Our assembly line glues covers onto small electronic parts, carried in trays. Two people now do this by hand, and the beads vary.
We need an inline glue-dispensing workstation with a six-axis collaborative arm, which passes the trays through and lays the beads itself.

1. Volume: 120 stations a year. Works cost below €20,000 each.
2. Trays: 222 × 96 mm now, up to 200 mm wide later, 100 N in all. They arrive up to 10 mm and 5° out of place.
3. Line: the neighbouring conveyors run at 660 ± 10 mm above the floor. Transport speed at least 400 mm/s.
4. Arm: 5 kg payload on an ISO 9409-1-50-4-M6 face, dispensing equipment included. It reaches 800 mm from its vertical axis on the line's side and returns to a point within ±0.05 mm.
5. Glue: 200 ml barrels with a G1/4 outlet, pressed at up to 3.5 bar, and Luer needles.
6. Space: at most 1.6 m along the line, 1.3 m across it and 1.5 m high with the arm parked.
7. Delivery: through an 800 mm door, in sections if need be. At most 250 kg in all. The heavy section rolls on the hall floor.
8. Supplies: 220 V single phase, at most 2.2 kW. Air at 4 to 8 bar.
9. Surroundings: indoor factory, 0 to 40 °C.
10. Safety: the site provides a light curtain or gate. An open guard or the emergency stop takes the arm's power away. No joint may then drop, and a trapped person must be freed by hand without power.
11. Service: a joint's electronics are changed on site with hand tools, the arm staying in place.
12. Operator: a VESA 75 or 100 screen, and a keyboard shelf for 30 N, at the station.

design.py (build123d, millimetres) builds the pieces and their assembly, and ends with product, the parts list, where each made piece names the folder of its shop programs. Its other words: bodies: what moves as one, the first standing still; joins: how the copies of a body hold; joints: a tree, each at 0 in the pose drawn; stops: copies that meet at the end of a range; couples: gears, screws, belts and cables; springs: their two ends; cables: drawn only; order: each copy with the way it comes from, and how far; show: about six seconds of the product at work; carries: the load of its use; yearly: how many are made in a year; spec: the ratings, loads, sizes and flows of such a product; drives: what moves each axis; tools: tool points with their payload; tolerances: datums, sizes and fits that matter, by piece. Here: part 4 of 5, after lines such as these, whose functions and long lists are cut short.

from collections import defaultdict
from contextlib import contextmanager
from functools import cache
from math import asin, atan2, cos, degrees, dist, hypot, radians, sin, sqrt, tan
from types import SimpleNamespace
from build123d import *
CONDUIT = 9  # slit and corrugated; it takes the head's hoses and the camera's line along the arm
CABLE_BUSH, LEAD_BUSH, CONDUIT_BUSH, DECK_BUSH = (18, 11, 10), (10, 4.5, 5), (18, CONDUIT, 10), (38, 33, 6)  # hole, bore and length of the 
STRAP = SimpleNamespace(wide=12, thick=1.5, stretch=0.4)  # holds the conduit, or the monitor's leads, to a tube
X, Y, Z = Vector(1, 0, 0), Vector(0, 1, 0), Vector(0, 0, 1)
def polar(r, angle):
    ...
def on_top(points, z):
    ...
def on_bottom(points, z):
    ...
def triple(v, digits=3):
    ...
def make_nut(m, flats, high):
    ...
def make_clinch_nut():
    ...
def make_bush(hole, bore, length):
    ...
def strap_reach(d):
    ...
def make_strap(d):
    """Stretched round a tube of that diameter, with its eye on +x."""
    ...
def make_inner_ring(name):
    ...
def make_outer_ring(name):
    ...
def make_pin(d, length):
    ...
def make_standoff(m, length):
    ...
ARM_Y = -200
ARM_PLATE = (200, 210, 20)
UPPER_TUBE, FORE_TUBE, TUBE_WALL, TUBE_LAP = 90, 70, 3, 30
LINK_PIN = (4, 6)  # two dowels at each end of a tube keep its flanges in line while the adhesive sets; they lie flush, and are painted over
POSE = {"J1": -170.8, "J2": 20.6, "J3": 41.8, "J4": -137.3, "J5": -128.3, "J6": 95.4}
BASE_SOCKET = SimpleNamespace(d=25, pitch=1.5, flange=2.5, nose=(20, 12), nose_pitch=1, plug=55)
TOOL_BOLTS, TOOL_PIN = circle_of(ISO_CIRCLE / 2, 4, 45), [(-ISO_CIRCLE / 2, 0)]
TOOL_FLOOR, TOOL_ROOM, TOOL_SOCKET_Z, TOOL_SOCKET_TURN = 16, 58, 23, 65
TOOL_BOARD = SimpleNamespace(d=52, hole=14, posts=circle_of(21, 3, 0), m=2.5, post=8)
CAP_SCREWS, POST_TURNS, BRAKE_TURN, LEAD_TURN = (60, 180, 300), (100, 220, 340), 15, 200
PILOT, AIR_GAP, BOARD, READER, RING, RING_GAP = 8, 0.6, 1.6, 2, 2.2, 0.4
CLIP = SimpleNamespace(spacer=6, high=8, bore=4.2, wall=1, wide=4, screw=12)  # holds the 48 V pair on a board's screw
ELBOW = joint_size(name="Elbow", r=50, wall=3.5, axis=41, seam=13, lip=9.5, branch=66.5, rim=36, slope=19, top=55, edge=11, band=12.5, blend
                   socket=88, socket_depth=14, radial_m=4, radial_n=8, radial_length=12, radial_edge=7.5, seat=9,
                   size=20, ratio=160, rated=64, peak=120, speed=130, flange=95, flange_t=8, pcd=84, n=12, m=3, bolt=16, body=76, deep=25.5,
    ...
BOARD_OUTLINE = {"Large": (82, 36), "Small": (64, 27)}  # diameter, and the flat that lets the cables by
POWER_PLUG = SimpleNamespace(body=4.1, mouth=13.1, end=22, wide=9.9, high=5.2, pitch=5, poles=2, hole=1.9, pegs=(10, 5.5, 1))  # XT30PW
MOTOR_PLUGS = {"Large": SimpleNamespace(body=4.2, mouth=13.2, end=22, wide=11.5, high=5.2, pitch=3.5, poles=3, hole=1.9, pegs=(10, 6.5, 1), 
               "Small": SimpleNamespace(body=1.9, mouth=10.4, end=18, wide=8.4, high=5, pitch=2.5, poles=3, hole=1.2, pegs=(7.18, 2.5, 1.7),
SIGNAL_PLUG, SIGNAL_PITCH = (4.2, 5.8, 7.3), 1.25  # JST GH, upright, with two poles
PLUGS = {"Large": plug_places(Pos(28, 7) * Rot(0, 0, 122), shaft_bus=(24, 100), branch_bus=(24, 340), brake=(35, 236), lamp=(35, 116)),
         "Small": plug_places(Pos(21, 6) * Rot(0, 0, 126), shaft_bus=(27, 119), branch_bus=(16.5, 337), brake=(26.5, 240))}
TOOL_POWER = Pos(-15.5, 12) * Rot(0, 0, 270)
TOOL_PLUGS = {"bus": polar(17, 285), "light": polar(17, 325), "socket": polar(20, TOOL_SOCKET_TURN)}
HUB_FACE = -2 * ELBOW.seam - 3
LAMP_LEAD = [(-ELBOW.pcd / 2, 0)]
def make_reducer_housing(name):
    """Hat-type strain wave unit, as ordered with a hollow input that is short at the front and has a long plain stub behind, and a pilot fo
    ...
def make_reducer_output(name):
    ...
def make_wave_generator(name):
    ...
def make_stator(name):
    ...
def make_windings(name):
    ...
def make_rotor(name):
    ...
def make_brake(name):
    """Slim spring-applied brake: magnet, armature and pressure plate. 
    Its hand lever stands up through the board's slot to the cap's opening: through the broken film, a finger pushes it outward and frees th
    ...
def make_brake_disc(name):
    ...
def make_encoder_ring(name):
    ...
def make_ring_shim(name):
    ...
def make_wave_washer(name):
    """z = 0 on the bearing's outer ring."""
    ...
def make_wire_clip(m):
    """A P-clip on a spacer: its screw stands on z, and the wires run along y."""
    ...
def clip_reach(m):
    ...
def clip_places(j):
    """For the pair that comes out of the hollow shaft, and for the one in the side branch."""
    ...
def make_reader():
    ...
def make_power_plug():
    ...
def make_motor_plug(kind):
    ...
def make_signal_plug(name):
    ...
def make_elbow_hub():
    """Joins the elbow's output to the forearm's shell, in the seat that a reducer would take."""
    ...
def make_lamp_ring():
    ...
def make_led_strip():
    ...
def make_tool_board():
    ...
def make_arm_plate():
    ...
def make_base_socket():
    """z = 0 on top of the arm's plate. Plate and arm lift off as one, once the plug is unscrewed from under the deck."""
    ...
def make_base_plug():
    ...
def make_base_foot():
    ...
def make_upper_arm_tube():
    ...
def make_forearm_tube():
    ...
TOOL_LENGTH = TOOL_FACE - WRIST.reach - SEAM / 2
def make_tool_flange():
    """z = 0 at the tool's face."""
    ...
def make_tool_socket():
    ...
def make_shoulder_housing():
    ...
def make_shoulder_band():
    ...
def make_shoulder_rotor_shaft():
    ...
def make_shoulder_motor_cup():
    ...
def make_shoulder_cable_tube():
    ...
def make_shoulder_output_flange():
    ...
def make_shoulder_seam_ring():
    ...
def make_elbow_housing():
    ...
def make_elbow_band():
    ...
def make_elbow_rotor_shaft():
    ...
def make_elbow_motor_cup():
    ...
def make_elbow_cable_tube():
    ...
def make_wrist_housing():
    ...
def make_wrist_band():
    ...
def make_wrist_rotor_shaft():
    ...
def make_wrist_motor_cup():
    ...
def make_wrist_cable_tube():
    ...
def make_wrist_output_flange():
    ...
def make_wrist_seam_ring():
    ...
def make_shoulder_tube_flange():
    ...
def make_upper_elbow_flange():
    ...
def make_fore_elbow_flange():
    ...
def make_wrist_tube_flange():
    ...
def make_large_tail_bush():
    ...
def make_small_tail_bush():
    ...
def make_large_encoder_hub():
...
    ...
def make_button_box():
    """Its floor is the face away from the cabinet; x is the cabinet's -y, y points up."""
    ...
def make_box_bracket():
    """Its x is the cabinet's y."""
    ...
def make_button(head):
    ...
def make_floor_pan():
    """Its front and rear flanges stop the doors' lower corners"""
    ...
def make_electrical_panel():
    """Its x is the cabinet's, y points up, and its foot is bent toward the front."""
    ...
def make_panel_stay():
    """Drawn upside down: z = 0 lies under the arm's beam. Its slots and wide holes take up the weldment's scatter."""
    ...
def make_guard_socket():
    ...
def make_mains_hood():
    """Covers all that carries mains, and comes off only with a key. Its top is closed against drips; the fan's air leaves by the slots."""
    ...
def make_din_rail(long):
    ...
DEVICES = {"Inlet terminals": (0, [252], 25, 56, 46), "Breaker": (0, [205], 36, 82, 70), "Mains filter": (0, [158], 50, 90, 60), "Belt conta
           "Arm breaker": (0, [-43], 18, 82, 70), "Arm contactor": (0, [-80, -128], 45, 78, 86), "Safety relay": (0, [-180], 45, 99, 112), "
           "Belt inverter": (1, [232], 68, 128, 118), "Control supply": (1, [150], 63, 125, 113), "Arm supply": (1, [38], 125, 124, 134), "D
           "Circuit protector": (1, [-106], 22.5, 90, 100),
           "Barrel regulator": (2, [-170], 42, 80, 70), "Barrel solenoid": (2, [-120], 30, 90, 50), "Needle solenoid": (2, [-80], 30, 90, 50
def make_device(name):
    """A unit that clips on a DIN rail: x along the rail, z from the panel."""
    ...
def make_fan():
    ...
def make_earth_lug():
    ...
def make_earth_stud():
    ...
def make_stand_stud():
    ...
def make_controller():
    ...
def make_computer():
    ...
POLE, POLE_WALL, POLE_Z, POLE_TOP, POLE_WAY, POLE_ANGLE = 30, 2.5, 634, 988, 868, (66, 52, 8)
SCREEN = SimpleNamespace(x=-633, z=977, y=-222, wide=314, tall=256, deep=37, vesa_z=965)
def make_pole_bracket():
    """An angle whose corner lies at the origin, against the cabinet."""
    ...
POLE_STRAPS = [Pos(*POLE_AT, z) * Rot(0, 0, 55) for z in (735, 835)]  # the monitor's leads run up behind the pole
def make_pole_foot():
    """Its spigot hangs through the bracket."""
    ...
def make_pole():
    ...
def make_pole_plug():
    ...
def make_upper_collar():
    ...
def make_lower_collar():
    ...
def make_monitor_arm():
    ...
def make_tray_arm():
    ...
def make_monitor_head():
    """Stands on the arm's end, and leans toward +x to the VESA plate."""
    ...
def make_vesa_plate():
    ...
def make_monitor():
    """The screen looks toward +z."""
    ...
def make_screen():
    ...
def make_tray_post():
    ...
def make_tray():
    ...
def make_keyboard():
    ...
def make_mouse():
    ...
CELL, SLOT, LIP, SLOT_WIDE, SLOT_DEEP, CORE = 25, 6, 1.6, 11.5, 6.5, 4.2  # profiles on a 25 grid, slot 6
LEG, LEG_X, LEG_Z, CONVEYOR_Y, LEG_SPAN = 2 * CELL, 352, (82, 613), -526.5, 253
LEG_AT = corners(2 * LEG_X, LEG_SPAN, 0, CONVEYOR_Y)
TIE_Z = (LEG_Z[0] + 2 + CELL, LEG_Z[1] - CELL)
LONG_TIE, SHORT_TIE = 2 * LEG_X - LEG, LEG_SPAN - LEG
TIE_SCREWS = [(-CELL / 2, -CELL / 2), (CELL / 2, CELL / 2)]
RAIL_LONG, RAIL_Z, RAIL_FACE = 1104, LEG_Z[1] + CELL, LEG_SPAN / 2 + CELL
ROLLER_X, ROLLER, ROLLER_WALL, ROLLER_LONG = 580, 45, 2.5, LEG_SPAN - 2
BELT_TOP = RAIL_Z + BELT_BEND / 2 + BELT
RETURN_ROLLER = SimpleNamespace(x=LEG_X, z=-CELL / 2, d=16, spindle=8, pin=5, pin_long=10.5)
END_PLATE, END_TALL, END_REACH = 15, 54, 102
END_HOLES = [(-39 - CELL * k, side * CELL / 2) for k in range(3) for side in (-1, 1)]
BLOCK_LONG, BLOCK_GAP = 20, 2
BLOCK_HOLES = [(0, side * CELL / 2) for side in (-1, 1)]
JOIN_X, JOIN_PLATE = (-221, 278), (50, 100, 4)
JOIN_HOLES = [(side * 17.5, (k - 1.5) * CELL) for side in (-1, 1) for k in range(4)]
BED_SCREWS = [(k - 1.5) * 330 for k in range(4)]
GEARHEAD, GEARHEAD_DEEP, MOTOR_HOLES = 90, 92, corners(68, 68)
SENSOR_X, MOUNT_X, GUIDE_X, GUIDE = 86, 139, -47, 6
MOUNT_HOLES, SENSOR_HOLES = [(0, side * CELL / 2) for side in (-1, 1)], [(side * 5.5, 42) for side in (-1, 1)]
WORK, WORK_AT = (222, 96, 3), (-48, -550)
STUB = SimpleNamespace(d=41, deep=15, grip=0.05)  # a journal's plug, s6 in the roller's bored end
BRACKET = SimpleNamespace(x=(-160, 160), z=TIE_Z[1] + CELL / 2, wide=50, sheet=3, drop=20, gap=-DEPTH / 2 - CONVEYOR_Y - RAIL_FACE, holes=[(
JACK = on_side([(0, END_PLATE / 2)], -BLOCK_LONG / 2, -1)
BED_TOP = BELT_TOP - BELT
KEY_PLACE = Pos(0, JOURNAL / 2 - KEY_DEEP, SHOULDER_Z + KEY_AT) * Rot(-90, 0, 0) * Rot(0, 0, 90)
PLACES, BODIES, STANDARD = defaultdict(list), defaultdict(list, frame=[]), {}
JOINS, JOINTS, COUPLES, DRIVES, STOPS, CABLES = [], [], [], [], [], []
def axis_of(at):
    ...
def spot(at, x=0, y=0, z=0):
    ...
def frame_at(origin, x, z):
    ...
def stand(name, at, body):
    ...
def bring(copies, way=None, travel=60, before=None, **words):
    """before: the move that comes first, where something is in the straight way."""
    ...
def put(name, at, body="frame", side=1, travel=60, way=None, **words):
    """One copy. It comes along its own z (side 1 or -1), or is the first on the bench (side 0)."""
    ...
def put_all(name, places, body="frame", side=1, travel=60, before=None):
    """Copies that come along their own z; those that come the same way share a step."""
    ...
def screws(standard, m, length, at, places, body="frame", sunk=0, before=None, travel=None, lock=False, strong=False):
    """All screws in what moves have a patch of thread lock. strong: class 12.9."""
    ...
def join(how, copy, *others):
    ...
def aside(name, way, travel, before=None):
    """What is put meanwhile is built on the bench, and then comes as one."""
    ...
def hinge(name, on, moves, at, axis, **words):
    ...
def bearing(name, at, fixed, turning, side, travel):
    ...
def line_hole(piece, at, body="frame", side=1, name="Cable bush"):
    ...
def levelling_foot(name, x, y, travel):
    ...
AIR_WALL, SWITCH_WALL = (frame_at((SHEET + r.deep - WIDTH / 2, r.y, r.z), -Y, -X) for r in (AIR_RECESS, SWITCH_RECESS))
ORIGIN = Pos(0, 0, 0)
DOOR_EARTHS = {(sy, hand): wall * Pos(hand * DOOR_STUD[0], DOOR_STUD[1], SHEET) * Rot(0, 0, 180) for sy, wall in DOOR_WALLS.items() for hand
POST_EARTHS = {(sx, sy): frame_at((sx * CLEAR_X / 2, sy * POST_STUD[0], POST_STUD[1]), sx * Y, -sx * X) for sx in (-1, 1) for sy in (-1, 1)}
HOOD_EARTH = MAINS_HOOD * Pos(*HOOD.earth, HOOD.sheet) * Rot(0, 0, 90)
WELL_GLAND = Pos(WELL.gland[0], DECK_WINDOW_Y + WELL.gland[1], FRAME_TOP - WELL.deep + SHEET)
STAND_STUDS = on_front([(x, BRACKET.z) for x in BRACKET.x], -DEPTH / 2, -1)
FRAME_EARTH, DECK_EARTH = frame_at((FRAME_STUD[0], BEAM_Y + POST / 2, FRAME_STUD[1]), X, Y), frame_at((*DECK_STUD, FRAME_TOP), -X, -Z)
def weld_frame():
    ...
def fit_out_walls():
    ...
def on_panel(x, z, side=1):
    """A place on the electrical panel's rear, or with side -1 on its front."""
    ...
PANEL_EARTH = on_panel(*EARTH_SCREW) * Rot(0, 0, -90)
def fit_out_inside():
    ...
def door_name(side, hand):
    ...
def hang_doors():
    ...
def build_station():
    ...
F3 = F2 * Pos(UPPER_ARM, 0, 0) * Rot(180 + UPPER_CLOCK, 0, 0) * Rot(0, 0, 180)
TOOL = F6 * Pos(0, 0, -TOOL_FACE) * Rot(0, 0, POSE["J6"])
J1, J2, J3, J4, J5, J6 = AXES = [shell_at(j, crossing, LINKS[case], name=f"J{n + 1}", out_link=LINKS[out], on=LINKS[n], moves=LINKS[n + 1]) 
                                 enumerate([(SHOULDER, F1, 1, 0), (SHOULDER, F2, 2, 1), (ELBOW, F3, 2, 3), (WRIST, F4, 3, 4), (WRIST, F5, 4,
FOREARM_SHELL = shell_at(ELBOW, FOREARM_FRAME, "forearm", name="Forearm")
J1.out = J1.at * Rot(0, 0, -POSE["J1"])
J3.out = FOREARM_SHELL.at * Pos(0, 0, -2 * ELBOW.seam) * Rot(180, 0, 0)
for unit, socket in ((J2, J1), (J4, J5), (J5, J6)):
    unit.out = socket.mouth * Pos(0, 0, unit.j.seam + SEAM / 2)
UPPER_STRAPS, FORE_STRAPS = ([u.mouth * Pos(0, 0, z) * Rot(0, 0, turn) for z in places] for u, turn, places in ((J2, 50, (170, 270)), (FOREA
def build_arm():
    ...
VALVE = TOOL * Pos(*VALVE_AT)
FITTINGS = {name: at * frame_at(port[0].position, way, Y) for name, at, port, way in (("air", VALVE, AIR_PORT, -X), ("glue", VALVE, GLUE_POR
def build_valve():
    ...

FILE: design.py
def build_head():
    down, camera = -axis_of(TOOL), TOOL * Pos(CAMERA_X, 0, 0)
    with aside("Head", down, 12):
        line_hole(put("Adapter plate", TOOL, "tool"), TOOL * Pos(0, 0, -HEAD_PLATE), "tool", -1)
        line_hole(put("Carrier plate", TOOL, "tool", -1), TOOL * on_side([CARRIER_WAY], CARRIER_X[0], 1)[0], "tool", name="Conduit bush")
        screws("ISO4762", 5, 20, TOOL, on_top(CARRIER_BOLTS, 0), "tool")
        with aside("Valve", Plane(TOOL).x_dir, 40):
            build_valve()
        screws("ISO4762", 4, 45, VALVE, on_side(VALVE_BOLTS, VALVE_X[1], 1), "tool")
        put("Barrel bracket", TOOL, "tool")
        screws("ISO10642", 4, 20, TOOL, on_bottom(BRACKET_BOLTS, -HEAD_PLATE), "tool")
        put("Glue fitting", FITTINGS["barrel"], "tool", travel=6)
        with aside("Vision", Plane(TOOL).x_dir, 20):
            put("Camera arm", TOOL, "tool")
            put("Camera", camera, "tool", way=Plane(TOOL).x_dir)
            screws("ISO4762", 3, 12, TOOL, on_side([(0, z) for z in CAMERA_BOLTS], CAMERA_BACK - 8, -1), "tool")
            put("Lens", camera * Pos(0, 0, CAMERA_Z[0] - 7), "tool", -1, 8)
        screws("ISO4762", 4, 20, TOOL, on_side([(0, z) for z in CAMERA_ARM_BOLTS], CARRIER_X[0], -1), "tool")
        with aside("Light", down, 20):
            put("Ring light", camera * Pos(0, 0, LIGHT.top), "tool")
            put("Light bar", TOOL * Pos(0, 0, LIGHT.top), "tool")
            screws("ISO4762", 4, 12, TOOL, on_top(LIGHT_BOLTS, CARRIER_FOOT), "tool")
        screws("ISO4762", 4, 12, TOOL, on_bottom(LIGHT_BAR_BOLTS, LIGHT.top), "tool")
    screws("ISO10642", 6, 20, TOOL, on_bottom(TOOL_BOLTS, -HEAD_PLATE), "tool")
    holder = TOOL * BARREL_SEAT[0]
    for name, at in (("Barrel holder", holder), ("Glue barrel", holder * HOLDER_SEAT[0])):  # Stop vents the barrel, and it is unscrewed for a refill
        put("Barrel seal", at * Pos(0, 0, -OUTLET.seal[1] / 2), "tool", travel=HOLDER.tall)
        put(name, at, "tool", travel=HOLDER.tall)
    join("press", put("Needle", VALVE * Pos(0, 0, LUER_Z), "tool", -1, 10), "Valve seat-1")
    put("Needle nut", VALVE * Pos(0, 0, LUER_Z - NEEDLE_FLANGE), "tool", -1, NEEDLE_LENGTH + NUT_DEEP)


# ---------------------------------------------------------------- the conveyor, put together
def rail_face(x, side, z=RAIL_Z, out=RAIL_FACE, end=0):
    """A place on the conveyor's front (side -1) or rear, with y up; with end, its x points to that end."""
    return frame_at((x, CONVEYOR_Y + side * out, z), (end or -side) * X, side * Y)


def slot_nuts(places):
    return [stand("Hammer nut", at * Pos(0, 0, -LIP), "frame") for at in places]


def on_rail(side):
    """What is screwed to one side: its name, place, holes, screw and the height of the screws' seat."""
    button, cap = ("ISO7380", 5, 10), ("ISO4762", 5, 16)
    parts = [("Joining plate", rail_face(x, side, LEG_Z[1]), JOIN_HOLES, button, JOIN_PLATE[2]) for x in JOIN_X]
    parts.append(("Sensor plate", rail_face(SENSOR_X, 1), MOUNT_HOLES, button, JOIN_PLATE[2]) if side > 0 else ("Sensor mount", rail_face(MOUNT_X, -1), MOUNT_HOLES, button, JOIN_PLATE[2]))
    if side < 0:
        parts.append(("Side guide", Pos(GUIDE_X, CONVEYOR_Y + CELL / 2 - RAIL_FACE, RAIL_Z + CELL), [(0, 0)], ("ISO10642", 5, 12), GUIDE))
    for end in (-1, 1):
        at = rail_face(end * ROLLER_X, side, end=end)
        parts.append(("Motor plate" if end > 0 > side else "End plate", at, END_HOLES, cap, END_PLATE - 5))
        parts.append(("Tension block", at * Pos(-END_REACH - BLOCK_GAP - BLOCK_LONG / 2, 0, 0), BLOCK_HOLES, cap, END_PLATE - 5))
    return parts


def build_stand():
    for x, y in LEG_AT:
        with aside(f"Leg {len(PLACES['Leg']) + 1}", Z, 20):
            put("Leg", Pos(x, y, sum(LEG_Z) / 2) * Rot(0, -90, 0))
            levelling_foot("Stand foot", x, y, 35)
    for z in TIE_Z:
        for side in (-1, 1):
            for name, length, at in (("Short tie", SHORT_TIE, Pos(side * LEG_X, CONVEYOR_Y, z) * Rot(0, 0, 90)), ("Long tie", LONG_TIE, Pos(0, CONVEYOR_Y + side * LEG_SPAN / 2, z))):
                with aside(f"{name} {len(PLACES[name]) + 1}", Z, LEG_Z[1] - z + LEG):  # the screws' heads slide down the legs' slots
                    put(name, at)
                    screws("ISO7380", 5, 16, at, on_side(TIE_SCREWS, length / 2 + LIP, 1) + on_side(TIE_SCREWS, -length / 2 - LIP, -1))
                    if name == "Long tie" and z == TIE_Z[1]:
                        bring(slot_nuts([p for p in nut_places(side) if p.position.Z < LEG_Z[1]]), X, LONG_TIE)
    for x in BRACKET.x:
        put("Stand bracket", Pos(x, -(DEPTH + BRACKET.gap) / 2, BRACKET.z - BRACKET.drop), way=Y, travel=20)
        screws("ISO7380", 5, 8, rail_face(x, 1, BRACKET.z), on_top(BRACKET.holes, BRACKET.sheet))


def nut_places(side):
    brackets = [(rail_face(x, 1, BRACKET.z), BRACKET.holes) for x in BRACKET.x if side > 0]
    return [at * Pos(x, y) for at, holes in [part[1:3] for part in on_rail(side)] + brackets for x, y in holes]


def build_roller(end):
    body = "drive roller" if end > 0 else "idle roller"
    with aside(body, end * X, 40):
        tube = put("Roller tube", rail_face(end * ROLLER_X, -1, out=-ROLLER_LONG / 2), body)
        for side in (-1, 1):
            stub = put("Drive journal" if end > 0 > side else "Journal", rail_face(end * ROLLER_X, side, out=ROLLER_LONG / 2), body, travel=STUB.deep + 3)
            _, inner = bearing("6002", rail_face(end * ROLLER_X, side, out=LEG_SPAN / 2), "frame", body, 1, 95)  # pressed on by its inner ring; the plate then slides over it
            join("press", stub, tube, inner)
    hinge(body, "frame", body, (end * ROLLER_X, CONVEYOR_Y, RAIL_Z), Y)
    return SimpleNamespace(body=body, tube=tube)


def fit_return_roller(end):
    body, at = f"{'right' if end > 0 else 'left'} return roller", rail_face(end * RETURN_ROLLER.x, 1, RAIL_Z + RETURN_ROLLER.z, 0)
    unit = [stand("Return spindle", at, "frame"), stand("Return roller", at, body)]
    bring(unit, Y, 15)
    hinge(body, "frame", body, at.position, Y)
    return SimpleNamespace(body=body, tube=unit[1])


def build_conveyor():
    build_stand()
    bed_screws = {side: [rail_face(x, -side, RAIL_Z + CELL / 2, -LEG_SPAN / 2) for x in BED_SCREWS] for side in (-1, 1)}
    with aside("Bed", Z, 30):
        put("Slider bed", Pos(0, CONVEYOR_Y, BED_TOP) * Rot(180, 0, 0))
        for side in (-1, 1):
            if side > 0:
                carriers = [fit_return_roller(end) for end in (-1, 1)]
            with aside(f"Rail {len(PLACES['Side rail']) + 1}", side * Y, 15):
                put("Side rail", Pos(0, CONVEYOR_Y + side * (RAIL_FACE - CELL / 2), RAIL_Z) * Rot(0, 0, 90 + 90 * side))
                bring(slot_nuts([p for p in nut_places(side) if p.position.Z > LEG_Z[1]] + bed_screws[side]), X, RAIL_LONG)
            screws("ISO7380", 5, 6, ORIGIN, bed_screws[side], sunk=-SHEET)
    rollers = {end: build_roller(end) for end in (-1, 1)}
    belt = put("Belt", Pos(0, CONVEYOR_Y, RAIL_Z), side=0, in_place="wound")  # a new belt is drawn round the rollers and spliced there
    for side in (-1, 1):
        for name, at, holes, screw, seat in on_rail(side):
            if name == "Tension block":
                with aside(f"Tensioner {len(PLACES[name]) + 1}", side * Y, 20):
                    put(name, at)
                    screws("ISO4026", 6, 25, at, JACK, sunk=BLOCK_LONG + BLOCK_GAP - 25, lock=True)
            else:
                put(name, at, travel={"Motor plate": 95, "End plate": CELL + 5}.get(name, 20))
            screws(*screw, at, on_top(holes, seat))
    put("Part sensor", rail_face(SENSOR_X, 1), travel=20)
    screws("ISO4762", 3, 10, rail_face(SENSOR_X, 1), on_bottom(SENSOR_HOLES, 0))
    drive, motor = rollers[1], rail_face(ROLLER_X, -1) * Pos(0, 0, END_PLATE)
    put("Key", rail_face(ROLLER_X, -1, out=ROLLER_LONG / 2) * KEY_PLACE, drive.body, travel=10)
    unit = [stand("Gearmotor", motor, "frame"), stand("Gearmotor shaft", motor, drive.body)]
    bring(unit, -Y, 60)
    screws("ISO4762", 6, 80, motor, on_top(MOTOR_HOLES, 70), lock=True)
    COUPLES.append({"follows": rollers[-1].body, "drive": drive.body, "between": [rollers[-1].tube, drive.tube], "belt": belt})
    COUPLES.extend({"follows": roller.body, "drive": drive.body, "between": [roller.tube, drive.tube], "belt": belt, "crossed": True} for roller in carriers)
    DRIVES.append({"joint": drive.body, "by": unit, "rated": 3.4, "peak": 5, "speed": 1170})


BUTTONS = {"Power button": 14, "Stop button": 14, "Start button": 14, "Emergency stop": 22}  # across the head
weld_frame()
fit_out_walls()
fit_out_inside()
build_station()
build_arm()
build_head()
hang_doors()
with aside("Conveyor", -Y, 60):
    build_conveyor()
put_all("Flange nut M6", [at * Pos(0, 0, BRACKET.sheet) for at in STAND_STUDS], travel=12)
join("rests", put("Workpiece", Pos(*WORK_AT, BELT_TOP), travel=20), "Belt-1")


# ---------------------------------------------------------------- cables and hoses
def cable(d, finish, *corners):
    """Runs straight between corners (body, point), which are rounded at a little over three diameters. (body, point, line) is passed along that line, in a free curve."""
    points = [Vector(corner[1]) for corner in corners]
    ways = [(b - a).normalized() for a, b in zip(points, points[1:])]
    through = []
    for (body, _, *line), point, before, after in zip(corners, points, ways[:1] + ways, ways + ways[-1:]):
        reach = 3.15 * d * tan(radians(before.get_angle(after)) / 2)
        if line:
            through.append((body, point, line[0] if line[0].dot(before + after) > 0 else -line[0]))
        else:
            through += [(body, point - before * reach, before), (body, point + after * reach, after)] if reach > 1 else [(body, point, (before + after).normalized())]
    through = [a for a, b in zip(through, through[1:]) if (b[1] - a[1]).length > 0.3] + through[-1:]
    CABLES.append({"d": d, "finish": finish, "through": [[body, triple(point, 2), triple(way)] for body, point, way in through]})


def passing(body, at, point, line):
    return [(body, spot(at, *point), (spot(at, *line) - at.position).normalized())]


def pair(d, apart, *corners):
    """A red and a blue core, to either side of the way."""
    for side, finish in ((1, "#c0281e plastic"), (-1, "#2050b0 plastic")):
        cable(d, finish, *[(body, Vector(point) + side * Vector(apart)) for body, point in corners])


def along(body, at, *points):
    return [(body, spot(at, *point)) for point in points]


def fixed(*points):
    return [("frame", Vector(point)) for point in points]


# The three lines inside the arm: diameter, finish, and place in the bundle. All are made to be twisted: plus and minus are 1.5 mm2 of fine strands in PTFE, and the bus is a twisted pair.
# Each length from board to board is a finished lead in a braided sleeve, whose plugs pass the cable tube before the seam is closed
LINES = {"plus": (2, "#c0281e plastic", 2.1), "minus": (2, "#2050b0 plastic", 0), "bus": (1.8, "#6a3fa0 plastic", -2)}
POLES, EARTH = {"plus": 1, "minus": -1}, "#b5c21e plastic"
LOOP = 3.5  # from an encoder hub's top to where the lines cross under the cap
# Every line leaves a hollow shaft in a loose loop of 10 mm or more to spare; a full turn of a joint winds the bundle up and takes 1 of them. The clips keep twist and pull off the power plugs
# The three lines in the conduit, which pass no joint's shaft: the camera's coaxial cable and two polyurethane hoses
HEAD_LINES = {"camera": (1.8, "dark grey plastic", (-1.4, 1.4, 0)), "valve": (3, "#d8dde2 plastic", (1.3, 1.3, 0)), "barrel": (3, "#d8dde2 plastic", (0, -1.5, 0))}


def power_tail(body, plug, line, rise):
    """Down into the tool board's power plug, from so far above."""
    y, z, clear = POLES[line] * POWER_PLUG.pitch / 2, POWER_PLUG.high / 2, POWER_PLUG.end + 6.5
    return along(body, plug, (clear + 2, y + 9, rise), (clear, y, z), (POWER_PLUG.end, y, z))


def plug_way(u, where, line, lift=0):
    """From under the cap into a board's plug; the power pair goes through its clip."""
    j = u.j
    plug = u.at * Pos(0, 0, j.board_z + BOARD) * PLUGS[j.board][where]
    if line not in POLES:
        return along(u.link, plug, (0, 0, j.hub_top + LOOP + lift - j.board_z - BOARD), (0, 0, SIGNAL_PLUG[2]))
    clip, x = u.at * clip_places(j)[where.split()[0]], clip_reach(j.small_m) - POLES[line]
    eye = [corner for side in (1, -1) for corner in passing(u.link, clip, (x, side * CLIP.wide / 2, CLIP.high), Y)]
    return eye + passing(u.link, plug, (POWER_PLUG.end, POLES[line] * POWER_PLUG.pitch / 2, POWER_PLUG.high / 2), X)


def shaft_way(u, line):
    """Up the cable tube, and round its loop under the cap."""
    j, side, level = u.j, LINES[line][2], u.j.hub_top + LOOP
    way = along(u.link, u.at, (0, side, j.tube_end - 20), (0, side, level))
    if line in POLES:
        return way + passing(u.link, u.at, (-16 + POLES[line], 0.75 * j.post_r, level - 1.5), (-0.2, 1, 0))
    return way + passing(u.link, u.at, (8, 10, level), (0, 1, 0))


def branch_way(u, line, lift=0):
    """From the cap down beside the motor, and out through the side branch."""
    j, side = u.j, LINES[line][2]
    return along(u.link, u.at, (j.side, side + 4, j.hub_top + LOOP + lift), (j.side, side, j.axis), (j.side + 24, side, j.axis))


def joint_ways(u, line):
    """The way into a joint and the way out of it, as seen from the base. Both end on the board."""
    side = LINES[line][2]
    plug, lift = ("power", -3) if line in POLES else ("bus", 0)
    shaft, branch = shaft_way(u, line) + plug_way(u, f"shaft {plug}", line), plug_way(u, f"branch {plug}", line, lift)[::-1] + branch_way(u, line, lift)
    forearm = along("forearm", FOREARM_SHELL.at, (0, side, 0), (0, side, ELBOW.axis), (ELBOW.branch, side, ELBOW.axis)) if u is J3 else []
    return (shaft, branch) if u in (J1, J2) else (branch[::-1], shaft[::-1] + forearm)


def from_base(line, start, bend_z):
    """Lays a line from its source to the base's plug, and gives its start on the socket."""
    d, finish, side = LINES[line]
    x, y, _ = spot(J1.at, 0, side)
    cable(d, finish, *fixed(start, (start.X, start.Y, bend_z), (x, y, 555), (x, y, DECK_Z - BASE_SOCKET.plug)))
    return fixed((x, y, DECK_Z + ARM_PLATE[2] + BASE_SOCKET.flange))


def through_strap(body, at, d):
    return [corner for side in (-1, 1) for corner in passing(body, at, (strap_reach(d), 0, side * STRAP.wide), Z)]


def conduit_way():
    """From the gland in the deck's window to the head, with a free loop at shoulder, elbow and wrist.
    While the head is fitted, the controller keeps the arm to the belt's side of the cell, which the loops allow; off its straps, the conduit leaves the axes their whole range."""
    base = passing("frame", WELL_GLAND, (0, 0, -8), Z) + passing("frame", WELL_GLAND, (0, 0, 45), Z)
    base += passing("frame", WELL_GLAND, (20, 55, 230), (0, 0, 1)) + passing("shoulder", WELL_GLAND, (-30, -30, 325), (-2, -3, 0)) + passing("upper arm", UPPER_STRAPS[0], (125, 0, -95), (-1, 0, 0))
    upper = [corner for at in UPPER_STRAPS for corner in through_strap("upper arm", at, UPPER_TUBE)]
    elbow = passing("upper arm", F3, (70, -15, 90), (-3, -2, 1)) + passing("upper arm", F3, (15, -95, 65), (0, -1, -2)) + passing("forearm", FORE_STRAPS[0], (65, 0, -70), (-1, 0, 1))
    fore = [corner for at in FORE_STRAPS for corner in through_strap("forearm", at, FORE_TUBE)]
    wrist = passing("forearm", FORE_STRAPS[1], (125, 0, 90), (1, 0, 0.6)) + passing("tool", TOOL, (-175, CARRIER_WAY[0], 90), Z) + passing("tool", TOOL, (-60, *CARRIER_WAY), X)
    return base + upper + elbow + fore + wrist + passing("tool", TOOL, (0, *CARRIER_WAY), X)


def terminal(name, edge, shift=0, n=0):
    """A point on a device's upper (1) or lower (-1) edge."""
    row, xs, _, tall, deep = DEVICES[name]
    return spot(on_panel(xs[n] + shift, DIN_RAILS[row].z + edge * tall / 2, DIN_RAILS[row].side), z=0.5 * deep)


def jumper(d, finish, a, b, level):
    cable(d, finish, *fixed(a, (a.X, a.Y, level), (b.X, b.Y, level), b))


def through_panel(a, way, dx, dz, y):
    """From a terminal through one of the electrical panel's two grommets."""
    x, z = way[0] + dx, way[1] + dz
    return [tuple(a), (a.X, a.Y, z), *[(x, a.Y, z)] * (abs(x - a.X) > 0.1), (x, y, z)]


def wire_motor(u):
    """The leads of motor and brake come up round the board's edge."""
    j, size, plugs = u.j, MOTOR_PLUGS[u.j.board], PLUGS[u.j.board]
    edge, top, way = BOARD_OUTLINE[j.board][0] / 2 + 1.6, j.board_z + BOARD, Plane(plugs["motor"]).x_dir
    for k, finish in zip((-1, 0, 1), ("#c0281e plastic", "#e8c020 plastic", "#2050b0 plastic")):
        hole, end = Vector(polar(j.lead_r, LEAD_TURN)) + Vector(polar(0.95, LEAD_TURN + 120 * k)), spot(plugs["motor"], size.end, k * size.pitch)
        riser = end + way * (sqrt(end.dot(way) ** 2 - end.length ** 2 + edge ** 2) - end.dot(way))
        cable(size.lead, finish, *along(u.link, u.at, *[(p.X, p.Y, z) for p, z in ((hole, j.floor_z - 1), (hole, j.board_z - 11), (riser, j.board_z - 6), (riser, top + size.high / 2), (end, top + size.high / 2))]))
    at, plug, over = u.at * Rot(0, 0, plugs["brake"].orientation.Z), plugs["brake"].position.length, top + SIGNAL_PLUG[2] + 3.2
    pair(1, 0.6 * Plane(at).y_dir, *along(u.link, at, (j.brake / 2, 0, j.back_z + 5), (edge, 0, j.back_z + 5), (edge, 0, over), (plug, 0, over), (plug, 0, top + SIGNAL_PLUG[2])))


def wire_arm():
    controller_top, computer_top = (FLOOR_Z + unit.size[2] for unit in (CONTROLLER, COMPUTER))
    board = TOOL_FLOOR + TOOL_BOARD.post + BOARD
    for line, x in (("plus", 20), ("minus", 26), ("bus", 45)):  # from board to board
        d, finish, _ = LINES[line]
        run = from_base(line, Vector(x, ARM_Y, controller_top), 515)
        for u in AXES:
            inward, onward = joint_ways(u, line)
            cable(d, finish, *run, *inward)
            run = onward
        if line in POLES:
            x, y = polar(3, 250 + 25 * POLES[line])
            cable(d, finish, *run, *along("tool", TOOL, (x, y, TOOL_LENGTH), (x, y, board + 10)), *power_tail("tool", TOOL * Pos(0, 0, board) * TOOL_POWER, line, 10))
        else:
            cable(d, finish, *run, *along("tool", TOOL, (2, -3, TOOL_LENGTH), (2, -3, board + 3), (*TOOL_PLUGS["bus"], board + 3)))

    (way_y, way_z), conduit, gland = CARRIER_WAY, conduit_way(), WELL_GLAND.position
    cable(CONDUIT, "#d8dde2 plastic", *conduit, *along("tool", TOOL, (CARRIER_X[1] + 3, *CARRIER_WAY)))
    barrel, air = (BARREL_X, VALVE_AT[1], BRACKET_Z[1] + HOLDER.floor + BARREL_TOP + BARREL_NIPPLE), (VALVE_AT[1] + VALVE_WIDE / 2 + 8, VALVE_AT[2] + AIR_PORT_Z)
    starts = {"camera": Vector(COMPUTER.at[0] + 40, -60, computer_top), "valve": terminal("Needle solenoid", 1), "barrel": terminal("Barrel solenoid", 1)}
    ends = {"camera": [(CAMERA_BACK - 16, way_y, way_z), (CAMERA_BACK - 16, -12, 24), (CAMERA_X, 0, 24), (CAMERA_X, 0, CAMERA_Z[1] + 5)],
            "valve": [(14, way_y, way_z), (30, *air), (VALVE_AT[0] - 5, *air)],
            "barrel": [(24, way_y, way_z), (38, 46, -22), (64, 46, -22), (64, 46, barrel[2] + 11), (*barrel[:2], barrel[2] + 11), barrel]}
    for k, (line, (d, finish, shift)) in enumerate(HEAD_LINES.items()):  # the hoses leave by the conduit's slit. All three unplug at the head, which then comes off by its four screws
        start, level = starts[line], 568 + 4 * k
        cable(d, finish, *fixed(start, (start.X, start.Y, level), (gland.X + shift[0], gland.Y + shift[1], level)),
              *[(body, point + Vector(shift), way) for body, point, way in conduit], *along("tool", TOOL, *ends[line]))

    for u in AXES:
        wire_motor(u)
    lamp, turn = LAMP_LEAD[0], HUB_FACE - 16
    pair(0.9, 0.55 * Plane(J3.out).y_dir, *along("forearm", J3.out, (lamp[0] - 2.4, 0, -14), (*lamp, -17), (*lamp, -20), (*lamp, turn), (-6, 0, turn), (-6, 0, 0)),
          *along(J3.link, J3.at, (-3, 6, ELBOW.tube_end - 20), (-3, 6, ELBOW.hub_top + LOOP - 1)), *plug_way(J3, "lamp", "lamp", -1))
    cable(1.5, "black rubber", *along("tool", TOOL, (*TOOL_PLUGS["socket"], board + 2), (*polar(26.5, TOOL_SOCKET_TURN), board + 1.4), (*polar(29.4, TOOL_SOCKET_TURN), TOOL_SOCKET_Z + 1)))
    pair(1.1, 0.6 * Plane(TOOL).y_dir, *along("tool", TOOL, (*TOOL_PLUGS["light"], board + 3), (3.5, -2.5, board + 3), (3.5, -2.5, way_z + 12), (35, CARRIER_Y[0] - 2.5, way_z + 12), (70, CARRIER_Y[0] - 2.5, way_z + 12),
                                    (140, -32, CARRIER_FOOT + 15), (140, -32, LIGHT.top)))
    cable(4, "#d8dde2 plastic", *along("tool", FITTINGS["barrel"], (5, 0, 8), (26, 0, 8)), *along("tool", FITTINGS["glue"], (28, 0, 8), (5, 0, 8)))


RELAY_INPUTS = {0: (4, 5, 11), 3: (0, 2, 3), 4: (-6, 7, 5)}  # of the button box's pairs: the terminal, and the place in the grommet

def wire_cabinet():
    mains, bus, low, air, side, inner = "black rubber", "#c0281e plastic", "#2050b0 plastic", "#3a8fe0 plastic", WIDTH / 2, WIDTH / 2 - 45
    switch, (belt, sensor, cord), rear = spot(SWITCH_WALL, z=SHEET - 42), GLANDS, CONTROLLER.at[1] + CONTROLLER.size[1] / 2
    way = through_panel(terminal("Inlet terminals", -1, 7), MAINS_WAY, 7, 2, -10)
    cable(8, mains, *fixed(*way, (inner, *way[-1][1:]), (inner, *cord), (side + 25, *cord)))
    for start, dx, dz, y, z, pole in ((terminal("Inlet terminals", -1, -5), -5, 8, -8, 215, -9), (terminal("Breaker", -1, -5), -9, -3, -16, 225, 9)):  # to the main switch, and back
        way, x, end = through_panel(start, MAINS_WAY, dx, dz, y), switch.X + 40 - pole / 2, switch + (0, pole, pole)
        cable(6, mains, *fixed(*way, (way[-1][0], y, z), (x, y, z), (x, y, end.Z), (x, end.Y, end.Z), end))
    for d, finish, a, b, level in (
            (4, mains, ("Breaker", 1), ("Mains filter", 1), 522), (4, mains, ("Mains filter", -1), ("Terminal row", -1, 48), 402), (4, mains, ("Terminal row", 1, 45), ("Belt contactor", 1, 10), 516),
            (4, mains, ("Belt contactor", -1, 10), ("Belt inverter", 1, -28), 394), (4, mains, ("Terminal row", -1, 36), ("Control supply", 1, 15), 388), (4, mains, ("Terminal row", -1, 24), ("Arm supply", 1, 50), 398),
            (5, bus, ("Arm supply", 1, -20), ("Arm breaker", -1), 404), (5, bus, ("Arm breaker", 1), ("Arm contactor", 1), 520), (5, bus, ("Arm contactor", -1), ("Arm contactor", -1, 10, 1), 406),
            (3, bus, ("Arm contactor", -1, -14), ("Dump resistor", 1, 10), 384), (3, bus, ("Arm contactor", -1, -4, 1), ("Dump resistor", 1, -10), 378),
            (4, low, ("Control supply", 1, -5), ("Circuit protector", 1, 8), 374), (2, low, ("Circuit protector", 1, -4), ("Safety relay", -1, -18), 368),
            (2, low, ("Circuit protector", 1, -9), ("Guard relay", -1, 8), 362), (2, low, ("Guard relay", 1), ("Safety relay", 1, -14), 522), (2, low, ("Safety relay", -1, -12), ("Belt inverter", 1, 15), 372),
            (2, low, ("Safety relay", 1, 12), ("Arm contactor", 1, -15, 1), 520), (2, low, ("Safety relay", 1, 4), ("Arm contactor", 1, -15), 526), (2, low, ("Safety relay", 1, -4), ("Belt contactor", 1, -15), 531),
            (3, EARTH, ("Inlet terminals", 1, 8), ("Terminal row", 1, 30), 536)):
        jumper(d, finish, terminal(*a), terminal(*b), level)
    earth = terminal("Inlet terminals", 1, 0)
    cable(3, EARTH, *along("frame", PANEL_EARTH, (0, 14, 2.6), (0, 26, 2.6)), *fixed((EARTH_SCREW[0] - 26, earth.Y, 516), (earth.X, earth.Y, 512), earth))
    earth = terminal("Terminal row", 1, -40)
    cable(3, EARTH, *along("frame", HOOD_EARTH, (0, 14, 2.6), (0, 150, 2.6)), *fixed((earth.X, earth.Y, 508), earth))
    for at, dx, dz, y in ((FRAME_EARTH, -5, -7, -12), (DECK_EARTH, 0, -11, 10)):
        way = through_panel(terminal("Terminal row", -1, LOW_WAY[0] + dx - DEVICES["Terminal row"][1][0]), LOW_WAY, dx, dz, y)
        cable(3, EARTH, *fixed(*way, (way[-1][0], y, 562)), *along("frame", at, (0, 40, 3.6), (0, 14, 3.6)))
    for (sy, hand), at in DOOR_EARTHS.items():  # a loop from each door to its post
        leaf, post = (spot(lug, 0, 14, 3.6) for lug in (at, POST_EARTHS[sy * hand, sy]))
        cable(3, EARTH, (door_name(sy, hand), leaf), *fixed(*[(end.X, end.Y, post.Z - DOOR_LOOP) for end in (leaf, post)], post))
    for d, finish, start, dx, dz in ((5, bus, ("Arm contactor", -1, -16, 1), -8, 7), (3, low, ("Circuit protector", 1, 2), 6, -10), (3, low, ("Belt inverter", 1, 25), 11, -5), (2, low, ("Safety relay", -1, 18), -2, 12)):
        cable(d, finish, *fixed(*through_panel(terminal(*start), LOW_WAY, dx, dz, rear)))  # to the controller
    for k, name in enumerate(("Needle solenoid", "Barrel solenoid", "Barrel regulator")):  # each to its output of the controller; the solenoids' 24 V passes the safety relay
        coil = terminal(name, -1, -10) + 12 * Y
        jumper(2, low, coil, Vector(-30 + 6 * k, rear - 15, FLOOR_Z + CONTROLLER.size[2]), 420 + 4 * k)
        if "solenoid" in name:
            way = through_panel(terminal("Safety relay", -1, 12 - 4 * k), LOW_WAY, -12, -2 - 3 * k, coil.Y)
            cable(2, low, *fixed(*way, (coil.X + 4, coil.Y, way[-1][2]), coil + 4 * X))
    supply = terminal("Circuit protector", -1)
    pair(1.4, (0.75, 0.75, 0), *fixed(supply, (supply.X, supply.Y, 225), (FAN_AT[0], BOARD_Y + 12, 225), (FAN_AT[0], BOARD_Y + 12, FAN_AT[1] - 40)))
    way = through_panel(terminal("Guard relay", -1, -4), LOW_WAY, 0, -3, GUARD_SOCKET[1])
    cable(4.5, "dark grey plastic", *fixed(*way, (*GUARD_SOCKET, way[-1][2]), (*GUARD_SOCKET, PAN_Z + 9)))
    left, right = CONTROLLER.at[0] - CONTROLLER.size[0] / 2, CONTROLLER.at[0] + CONTROLLER.size[0] / 2
    for z, finish in ((300, low), (280, "dark grey plastic")):  # the computer's 24 V, and Ethernet
        cable(4, finish, *fixed((left, COMPUTER.at[1], z), (COMPUTER.at[0] + COMPUTER.size[0] / 2, COMPUTER.at[1], z)))

    for k, y in enumerate((*BOX.buttons, BOX.buttons[3] - 4)):  # stop and start go to the controller; power, and both channels of the emergency stop, to the safety relay
        way_y, way_z, x, foot = BOX_WAY[0] + 1.8 * (2 - k), BOX_WAY[1], side + BOX.x, DECK_Z - 32
        end = [(inner - 45, way_y, 360), (inner - 45, -60 - 10 * k, 360), (right, -60 - 10 * k, 360)]
        if k in RELAY_INPUTS:
            shift, dx, dz = RELAY_INPUTS[k]
            way = through_panel(terminal("Safety relay", -1, shift), LOW_WAY, dx, dz, way_y)
            end = [(inner - 45, way_y, 400 + 8 * k), (way[-1][0], way_y, 400 + 8 * k), *way[::-1]]
        pair(1.4, (0.75, 0, 0.75), *fixed((x, y, foot), (x, y, way_z), (side + 14, way_y, way_z), (inner - 45, way_y, way_z), *end))
    gap, motor, way = CONVEYOR_Y + RAIL_FACE + 30, (ROLLER_X - 180, CONVEYOR_Y - RAIL_FACE - END_PLATE - 48), through_panel(terminal("Belt inverter", 1, -20), MAINS_WAY, 2, -8, -20)
    cable(6, mains, *fixed(*way, (inner - 12, *way[-1][1:]), (inner - 8, belt[0], 260), (inner - 8, *belt), (side + 46, *belt), (side + 46, gap + 40, belt[1]),
                           (side + 6, gap, belt[1]), (side + 6, gap, 572), (*motor, 572), (*motor, RAIL_Z - 40.5)))
    eye = spot(rail_face(SENSOR_X, 1), -11, 42, JOIN_PLATE[2] + 9)
    cable(4.5, mains, *fixed(eye, eye + (16, 0, 0), (eye.X + 16, gap - 9, 575), (side - 4, gap - 9, 575), (side - 4, gap - 9, 183), (side + 54, gap + 30, 183), (side + 54, *sensor),
                           (inner + 15, *sensor), (inner + 15, sensor[0], 260), (right, sensor[0], 260)))
    top, port, eyes = FLOOR_Z + COMPUTER.size[2], DECK_PORTS[0], [spot(at, strap_reach(POLE)) for at in POLE_STRAPS]
    for d, shift in ((5, 1.8), (3, -2.6)):  # the monitor's video and 24 V leads, whose plugs pass the deck's port
        x, eye, back = COMPUTER.at[0] - 30, eyes[0] + shift * Y, POLE_AT[1] + 42 + shift
        cable(d, "#d8dde2 plastic", *fixed((x, port[1] + shift, top), (x, port[1] + shift, 500), (port[0], port[1] + shift, 500), (port[0], port[1] + shift, DECK_Z + 20), (eye.X + 22, eye.Y + 8, DECK_Z + 20),
                                           (eye.X, eye.Y, eye.Z - 25), (eye.X, eye.Y, POLE_WAY), (POLE_AT[0] - 20, back, POLE_WAY), (SCREEN.x + 35 - 4 * shift, back, POLE_WAY), (SCREEN.x + 35 - 4 * shift, SCREEN.y + 18.5, POLE_WAY)))

    x, (y, z) = spot(AIR_WALL, z=SHEET + AIR_PORTS).X, AIR_SET_AT
    cable(6, air, *fixed((-side - 1, *AIR_INLET), (x, *AIR_INLET), (x, AIR_FEED_Y, 182), (x, AIR_FEED_Y, z), (x, y + 78, z)))
    regulator, vent = terminal("Barrel regulator", -1, -12), terminal("Barrel solenoid", -1, 10)
    cable(6, air, *fixed((x, y - 78, z), (x, *AIR_OUTLET), (regulator.X, *AIR_OUTLET), (regulator.X, regulator.Y, 415), regulator))
    jumper(4, air, terminal("Barrel regulator", -1), terminal("Needle solenoid", -1), 416)
    jumper(4, air, terminal("Barrel regulator", -1, 12), terminal("Barrel solenoid", -1), 430)
    jumper(4, air, terminal("Needle solenoid", -1, 10), vent - 6 * Y, 428)
    cable(4, air, *fixed(vent, (vent.X, vent.Y, 400), (*EXHAUST_AT, 350), (*EXHAUST_AT, PAN_Z - 20)))  # both exhausts leave through the floor


wire_arm()
wire_cabinet()


# ---------------------------------------------------------------- one cycle: feed, look, lay a bead round the tray, return
LOOK = (-26.3, 4.9, -2.4, 0, -3.6, 3.8)
BEAD = [(-18.9, -12.1, -4.7, 10.9, 12.8, 0.7), (-24.1, -23.3, 3.2, 7.5, 20.1, 6.9), (-39.9, -23, 2.9, 7.7, 19.9, 12.7), (-55.1, -26, 5.5, 6.4, 21.7, 18.4),
        (-59.6, -16, -2.2, 9.9, 15.5, 21.7), (-39.7, -11.3, -5.2, 11, 12.3, 11.5)]


def move(angles, seconds, **others):
    return {"move": {**dict(zip(POSE, angles)), **others}, "seconds": seconds}


SHOW = [move(LOOK, 1.2, **{"drive roller": 720}), {"light": True, "seconds": 0.3}, move(BEAD[0], 0.7), {"move": {"valve": STROKE}, "seconds": 0.1},
        *[{**move(angles, 0.5), "steady": True} for angles in BEAD[1:] + BEAD[:1]], {"move": {"valve": 0}, "seconds": 0.1}, move([0] * 6, 1.1, **{"drive roller": 1440})]


if __name__ == "__main__":
    assembly = Compound(children=[
        *[at * make_side_sill() for at in PLACES["Side sill"]],  # Side sill
        *[at * make_post() for at in PLACES["Post"]],  # Post
        *[at * make_foot_plug() for at in PLACES["Foot plug"]],  # Foot plug
        *[at * make_left_rail() for at in PLACES["Left rail"]],  # Left rail
        *[at * make_left_panel() for at in PLACES["Left panel"]],  # Left panel
        *[at * make_air_recess() for at in PLACES["Air recess"]],  # Air recess
        *[at * make_switch_recess() for at in PLACES["Switch recess"]],  # Switch recess
        *[at * make_sill() for at in PLACES["Sill"]],  # Sill
        *[at * make_lintel() for at in PLACES["Lintel"]],  # Lintel
        *[at * make_arm_beam() for at in PLACES["Arm beam"]],  # Arm beam
        *[at * make_right_rail() for at in PLACES["Right rail"]],  # Right rail
        *[at * make_right_panel() for at in PLACES["Right panel"]],  # Right panel
        *[at * make_weld_bush() for at in PLACES["Weld bush"]],  # Weld bush
        *[at * make_earth_stud() for at in PLACES["Earth stud"]],  # Earth stud
        *[at * make_stand_stud() for at in PLACES["Stand stud"]],  # Stand stud
        *[at * make_castor() for at in PLACES["Castor"]],  # Castor
        *[at * make_cabinet_foot() for at in PLACES["Cabinet foot"]],  # Cabinet foot
        *[at * make_foot_pad() for at in PLACES["Cabinet foot pad"]],  # Cabinet foot pad
        *[at * make_air_set() for at in PLACES["Air set"]],  # Air set
        *[at * make_main_switch() for at in PLACES["Main switch"]],  # Main switch
        *[at * make_grommet(GROMMET, SHEET) for at in PLACES["Grommet"]],  # Grommet
        *[at * make_bush(*CABLE_BUSH) for at in PLACES["Cable bush"]],  # Cable bush
        *[at * make_earth_lug() for at in PLACES["Earth lug"]],  # Earth lug
        *[at * make_nut(4, 7, 3.2) for at in PLACES["Nut M4"]],  # Nut M4
        *[at * make_gland() for at in PLACES["Cable gland"]],  # Cable gland
        *[at * make_nut(16, 22, 5) for at in PLACES["Gland nut"]],  # Gland nut
        *[at * make_flush_handle() for at in PLACES["Flush handle"]],  # Flush handle
        *[at * make_box_bracket() for at in PLACES["Box bracket"]],  # Box bracket
        *[at * make_clinch_nut() for at in PLACES["Clinch nut M4"]],  # Clinch nut M4
        *[at * make_button_box() for at in PLACES["Button box"]],  # Button box
        *[at * make_button(BUTTONS["Power button"]) for at in PLACES["Power button"]],  # Power button
        *[at * make_nut(16, 24, 8) for at in PLACES["Button nut"]],  # Button nut
        *[at * make_button(BUTTONS["Stop button"]) for at in PLACES["Stop button"]],  # Stop button
        *[at * make_button(BUTTONS["Start button"]) for at in PLACES["Start button"]],  # Start button
        *[at * make_button(BUTTONS["Emergency stop"]) for at in PLACES["Emergency stop"]],  # Emergency stop
        *[at * make_floor_pan() for at in PLACES["Floor pan"]],  # Floor pan
        *[at * make_electrical_panel() for at in PLACES["Electrical panel"]],  # Electrical panel
        *[at * make_grommet(BOARD_GROMMET, PAN_SHEET) for at in PLACES["Panel grommet"]],  # Panel grommet
        *[at * make_din_rail(500) for at in PLACES["DIN rail 500"]],  # DIN rail 500
        *[at * make_din_rail(180) for at in PLACES["DIN rail 180"]],  # DIN rail 180
        *[at * make_device("Inlet terminals") for at in PLACES["Inlet terminals"]],  # Inlet terminals
        *[at * make_device("Breaker") for at in PLACES["Breaker"]],  # Breaker
        *[at * make_device("Mains filter") for at in PLACES["Mains filter"]],  # Mains filter
        *[at * make_device("Arm breaker") for at in PLACES["Arm breaker"]],  # Arm breaker
        *[at * make_device("Arm contactor") for at in PLACES["Arm contactor"]],  # Arm contactor
        *[at * make_device("Belt contactor") for at in PLACES["Belt contactor"]],  # Belt contactor
        *[at * make_device("Safety relay") for at in PLACES["Safety relay"]],  # Safety relay
        *[at * make_device("Guard relay") for at in PLACES["Guard relay"]],  # Guard relay
        *[at * make_device("Circuit protector") for at in PLACES["Circuit protector"]],  # Circuit protector
        *[at * make_guard_socket() for at in PLACES["Guard socket"]],  # Guard socket
        *[at * make_device("Terminal row") for at in PLACES["Terminal row"]],  # Terminal row
        *[at * make_device("Arm supply") for at in PLACES["Arm supply"]],  # Arm supply
        *[at * make_device("Control supply") for at in PLACES["Control supply"]],  # Control supply
        *[at * make_device("Belt inverter") for at in PLACES["Belt inverter"]],  # Belt inverter
        *[at * make_device("Dump resistor") for at in PLACES["Dump resistor"]],  # Dump resistor
        *[at * make_device("Barrel solenoid") for at in PLACES["Barrel solenoid"]],  # Barrel solenoid
        *[at * make_device("Needle solenoid") for at in PLACES["Needle solenoid"]],  # Needle solenoid
        *[at * make_device("Barrel regulator") for at in PLACES["Barrel regulator"]],  # Barrel regulator
        *[at * make_fan() for at in PLACES["Fan"]],  # Fan
        *[at * make_standoff(4, 70) for at in PLACES["Standoff M4x70"]],  # Standoff M4x70
        *[at * make_mains_hood() for at in PLACES["Mains hood"]],  # Mains hood
        *[at * make_controller() for at in PLACES["Motion controller"]],  # Motion controller
        *[at * make_computer() for at in PLACES["Vision computer"]],  # Vision computer
        *[at * make_panel_stay() for at in PLACES["Panel stay"]],  # Panel stay
        *[at * make_door_catch() for at in PLACES["Door catch"]],  # Door catch
        *[at * make_deck() for at in PLACES["Deck"]],  # Deck
        *[at * make_window_well() for at in PLACES["Window well"]],  # Window well
        *[at * make_gland() for at in PLACES["Conduit gland"]],  # Conduit gland
        *[at * make_bush(*DECK_BUSH) for at in PLACES["Deck bush"]],  # Deck bush
        *[at * make_left_door() for at in PLACES["Left door"]],  # Left door
        *[at * make_hinge_leaf(-1) for at in PLACES["Hinge frame leaf"]],  # Hinge frame leaf
        *[at * make_hinge_leaf(1) for at in PLACES["Hinge door leaf"]],  # Hinge door leaf
        *[at * make_nut(5, 8, 4.7) for at in PLACES["Nut M5"]],  # Nut M5
        *[at * make_right_door() for at in PLACES["Right door"]],  # Right door
        *[at * make_pole_bracket() for at in PLACES["Pole bracket"]],  # Pole bracket
        *[at * make_pole_foot() for at in PLACES["Pole foot"]],  # Pole foot
        *[at * make_pole() for at in PLACES["Pole"]],  # Pole
        *[at * make_lower_collar() for at in PLACES["Lower collar"]],  # Lower collar
        *[at * make_tray_arm() for at in PLACES["Tray arm"]],  # Tray arm
        *[at * make_upper_collar() for at in PLACES["Upper collar"]],  # Upper collar
        *[at * make_monitor_arm() for at in PLACES["Monitor arm"]],  # Monitor arm
        *[at * make_pole_plug() for at in PLACES["Pole plug"]],  # Pole plug
        *[at * make_strap(POLE) for at in PLACES["Strap 30"]],  # Strap 30
        *[at * make_bush(*LEAD_BUSH) for at in PLACES["Lead bush"]],  # Lead bush
        *[at * make_tray_post() for at in PLACES["Tray post"]],  # Tray post
        *[at * make_tray() for at in PLACES["Tray"]],  # Tray
        *[at * make_monitor_head() for at in PLACES["Monitor head"]],  # Monitor head
        *[at * make_vesa_plate() for at in PLACES["VESA plate"]],  # VESA plate
        *[at * make_monitor() for at in PLACES["Monitor"]],  # Monitor
        *[at * make_screen() for at in PLACES["Monitor screen"]],  # Monitor screen
        *[at * make_keyboard() for at in PLACES["Keyboard"]],  # Keyboard
        *[at * make_mouse() for at in PLACES["Mouse"]],  # Mouse
        *[at * make_arm_plate() for at in PLACES["Arm plate"]],  # Arm plate
        *[at * make_base_socket() for at in PLACES["Base socket"]],  # Base socket
        *[at * make_base_plug() for at in PLACES["Base plug"]],  # Base plug
        *[at * make_pin(6, 20) for at in PLACES["Dowel 6x20"]],  # Dowel 6x20
        *[at * make_shoulder_housing() for at in PLACES["Shoulder housing"]],  # Shoulder housing
        *[at * make_reducer_housing("Shoulder") for at in PLACES["Shoulder reducer housing"]],  # Shoulder reducer housing
        *[at * make_reducer_output("Shoulder") for at in PLACES["Shoulder reducer output"]],  # Shoulder reducer output
        *[at * make_wave_generator("Shoulder") for at in PLACES["Shoulder wave generator"]],  # Shoulder wave generator
        *[at * make_shoulder_rotor_shaft() for at in PLACES["Shoulder rotor shaft"]],  # Shoulder rotor shaft
        *[at * make_rotor("Shoulder") for at in PLACES["Shoulder rotor"]],  # Shoulder rotor
        *[at * make_shoulder_motor_cup() for at in PLACES["Shoulder motor cup"]],  # Shoulder motor cup
        *[at * make_outer_ring("6805") for at in PLACES["Bearing 6805 outer ring"]],  # Bearing 6805 outer ring
        *[at * make_inner_ring("6805") for at in PLACES["Bearing 6805 inner ring"]],  # Bearing 6805 inner ring
        *[at * make_stator("Shoulder") for at in PLACES["Shoulder stator"]],  # Shoulder stator
        *[at * make_windings("Shoulder") for at in PLACES["Shoulder windings"]],  # Shoulder windings
        *[at * make_brake("Shoulder") for at in PLACES["Shoulder brake"]],  # Shoulder brake
        *[at * make_brake_disc("Shoulder") for at in PLACES["Shoulder brake disc"]],  # Shoulder brake disc
        *[at * make_encoder_ring("Elbow") for at in PLACES["Large encoder ring"]],  # Large encoder ring
        *[at * make_ring_shim("Elbow") for at in PLACES["Large ring shim"]],  # Large ring shim
        *[at * make_wave_washer("6805") for at in PLACES["Wave washer 6805"]],  # Wave washer 6805
        *[at * make_wire_clip(3) for at in PLACES["Wire clip M3"]],  # Wire clip M3
        *[at * make_standoff(3, 30) for at in PLACES["Standoff M3x30"]],  # Standoff M3x30
        *[at * make_large_drive_board() for at in PLACES["Large drive board"]],  # Large drive board
        *[at * make_reader() for at in PLACES["Encoder read head"]],  # Encoder read head
        *[at * make_power_plug() for at in PLACES["Power plug"]],  # Power plug
        *[at * make_motor_plug("Large") for at in PLACES["Large motor plug"]],  # Large motor plug
        *[at * make_signal_plug("Signal plug") for at in PLACES["Signal plug"]],  # Signal plug
        *[at * make_signal_plug("Brake plug") for at in PLACES["Brake plug"]],  # Brake plug
        *[at * make_signal_plug("Lamp plug") for at in PLACES["Lamp plug"]],  # Lamp plug
        *[at * make_large_tail_bush() for at in PLACES["Large tail bush"]],  # Large tail bush
        *[at * make_shoulder_seam_ring() for at in PLACES["Shoulder seam ring"]],  # Shoulder seam ring
        *[at * make_base_foot() for at in PLACES["Base foot"]],  # Base foot
        *[at * make_shoulder_cable_tube() for at in PLACES["Shoulder cable tube"]],  # Shoulder cable tube
        *[at * make_pin(4, 12) for at in PLACES["Dowel 4x12"]],  # Dowel 4x12
        *[at * make_large_encoder_hub() for at in PLACES["Large encoder hub"]],  # Large encoder hub
        *[at * make_shoulder_output_flange() for at in PLACES["Shoulder output flange"]],  # Shoulder output flange
        *[at * make_shoulder_band() for at in PLACES["Shoulder band"]],  # Shoulder band
        *[at * make_shoulder_tube_flange() for at in PLACES["Shoulder tube flange"]],  # Shoulder tube flange
        *[at * make_upper_arm_tube() for at in PLACES["Upper arm tube"]],  # Upper arm tube
        *[at * make_upper_elbow_flange() for at in PLACES["Upper elbow flange"]],  # Upper elbow flange
        *[at * make_pin(*LINK_PIN) for at in PLACES["Link dowel"]],  # Link dowel
        *[at * make_elbow_housing() for at in PLACES["Elbow housing"]],  # Elbow housing
        *[at * make_reducer_housing("Elbow") for at in PLACES["Elbow reducer housing"]],  # Elbow reducer housing
        *[at * make_reducer_output("Elbow") for at in PLACES["Elbow reducer output"]],  # Elbow reducer output
        *[at * make_wave_generator("Elbow") for at in PLACES["Elbow wave generator"]],  # Elbow wave generator
        *[at * make_elbow_rotor_shaft() for at in PLACES["Elbow rotor shaft"]],  # Elbow rotor shaft
        *[at * make_rotor("Elbow") for at in PLACES["Elbow rotor"]],  # Elbow rotor
        *[at * make_elbow_motor_cup() for at in PLACES["Elbow motor cup"]],  # Elbow motor cup
        *[at * make_stator("Elbow") for at in PLACES["Elbow stator"]],  # Elbow stator
        *[at * make_windings("Elbow") for at in PLACES["Elbow windings"]],  # Elbow windings
        *[at * make_brake("Elbow") for at in PLACES["Elbow brake"]],  # Elbow brake
        *[at * make_brake_disc("Elbow") for at in PLACES["Elbow brake disc"]],  # Elbow brake disc
        *[at * make_standoff(3, 19) for at in PLACES["Standoff M3x19"]],  # Standoff M3x19
        *[at * make_elbow_hub() for at in PLACES["Elbow hub"]],  # Elbow hub
        *[at * make_lamp_ring() for at in PLACES["Lamp ring"]],  # Lamp ring
        *[at * make_led_strip() for at in PLACES["LED strip"]],  # LED strip
        *[at * make_elbow_cable_tube() for at in PLACES["Elbow cable tube"]],  # Elbow cable tube
        *[at * make_pin(4, 14) for at in PLACES["Dowel 4x14"]],  # Dowel 4x14
        *[at * make_elbow_band() for at in PLACES["Elbow band"]],  # Elbow band
        *[at * make_fore_elbow_flange() for at in PLACES["Fore elbow flange"]],  # Fore elbow flange
        *[at * make_forearm_tube() for at in PLACES["Forearm tube"]],  # Forearm tube
        *[at * make_wrist_tube_flange() for at in PLACES["Wrist tube flange"]],  # Wrist tube flange
        *[at * make_wrist_housing() for at in PLACES["Wrist housing"]],  # Wrist housing
        *[at * make_reducer_housing("Wrist") for at in PLACES["Wrist reducer housing"]],  # Wrist reducer housing
        *[at * make_reducer_output("Wrist") for at in PLACES["Wrist reducer output"]],  # Wrist reducer output
        *[at * make_wave_generator("Wrist") for at in PLACES["Wrist wave generator"]],  # Wrist wave generator
        *[at * make_wrist_rotor_shaft() for at in PLACES["Wrist rotor shaft"]],  # Wrist rotor shaft
        *[at * make_rotor("Wrist") for at in PLACES["Wrist rotor"]],  # Wrist rotor
        *[at * make_wrist_motor_cup() for at in PLACES["Wrist motor cup"]],  # Wrist motor cup
        *[at * make_outer_ring("6803") for at in PLACES["Bearing 6803 outer ring"]],  # Bearing 6803 outer ring
        *[at * make_inner_ring("6803") for at in PLACES["Bearing 6803 inner ring"]],  # Bearing 6803 inner ring
        *[at * make_stator("Wrist") for at in PLACES["Wrist stator"]],  # Wrist stator
        *[at * make_windings("Wrist") for at in PLACES["Wrist windings"]],  # Wrist windings
        *[at * make_brake("Wrist") for at in PLACES["Wrist brake"]],  # Wrist brake
        *[at * make_brake_disc("Wrist") for at in PLACES["Wrist brake disc"]],  # Wrist brake disc
        *[at * make_encoder_ring("Wrist") for at in PLACES["Small encoder ring"]],  # Small encoder ring
        *[at * make_ring_shim("Wrist") for at in PLACES["Small ring shim"]],  # Small ring shim
        *[at * make_wave_washer("6803") for at in PLACES["Wave washer 6803"]],  # Wave washer 6803
        *[at * make_wire_clip(2.5) for at in PLACES["Wire clip M2.5"]],  # Wire clip M2.5
        *[at * make_standoff(2.5, 15) for at in PLACES["Standoff M2.5x15"]],  # Standoff M2.5x15
        *[at * make_small_drive_board() for at in PLACES["Small drive board"]],  # Small drive board
        *[at * make_motor_plug("Small") for at in PLACES["Small motor plug"]],  # Small motor plug
        *[at * make_small_tail_bush() for at in PLACES["Small tail bush"]],  # Small tail bush
        *[at * make_wrist_output_flange() for at in PLACES["Wrist output flange"]],  # Wrist output flange
        *[at * make_wrist_cable_tube() for at in PLACES["Wrist cable tube"]],  # Wrist cable tube
        *[at * make_pin(3, 10) for at in PLACES["Dowel 3x10"]],  # Dowel 3x10
        *[at * make_small_encoder_hub() for at in PLACES["Small encoder hub"]],  # Small encoder hub
        *[at * make_wrist_seam_ring() for at in PLACES["Wrist seam ring"]],  # Wrist seam ring
        *[at * make_wrist_band() for at in PLACES["Wrist band"]],  # Wrist band
        *[at * make_tool_flange() for at in PLACES["Tool flange"]],  # Tool flange
        *[at * make_pin(6, 14) for at in PLACES["Dowel 6x14"]],  # Dowel 6x14
        *[at * make_tool_socket() for at in PLACES["Tool socket"]],  # Tool socket
        *[at * make_standoff(2.5, 8) for at in PLACES["Standoff M2.5x8"]],  # Standoff M2.5x8
        *[at * make_tool_board() for at in PLACES["Tool board"]],  # Tool board
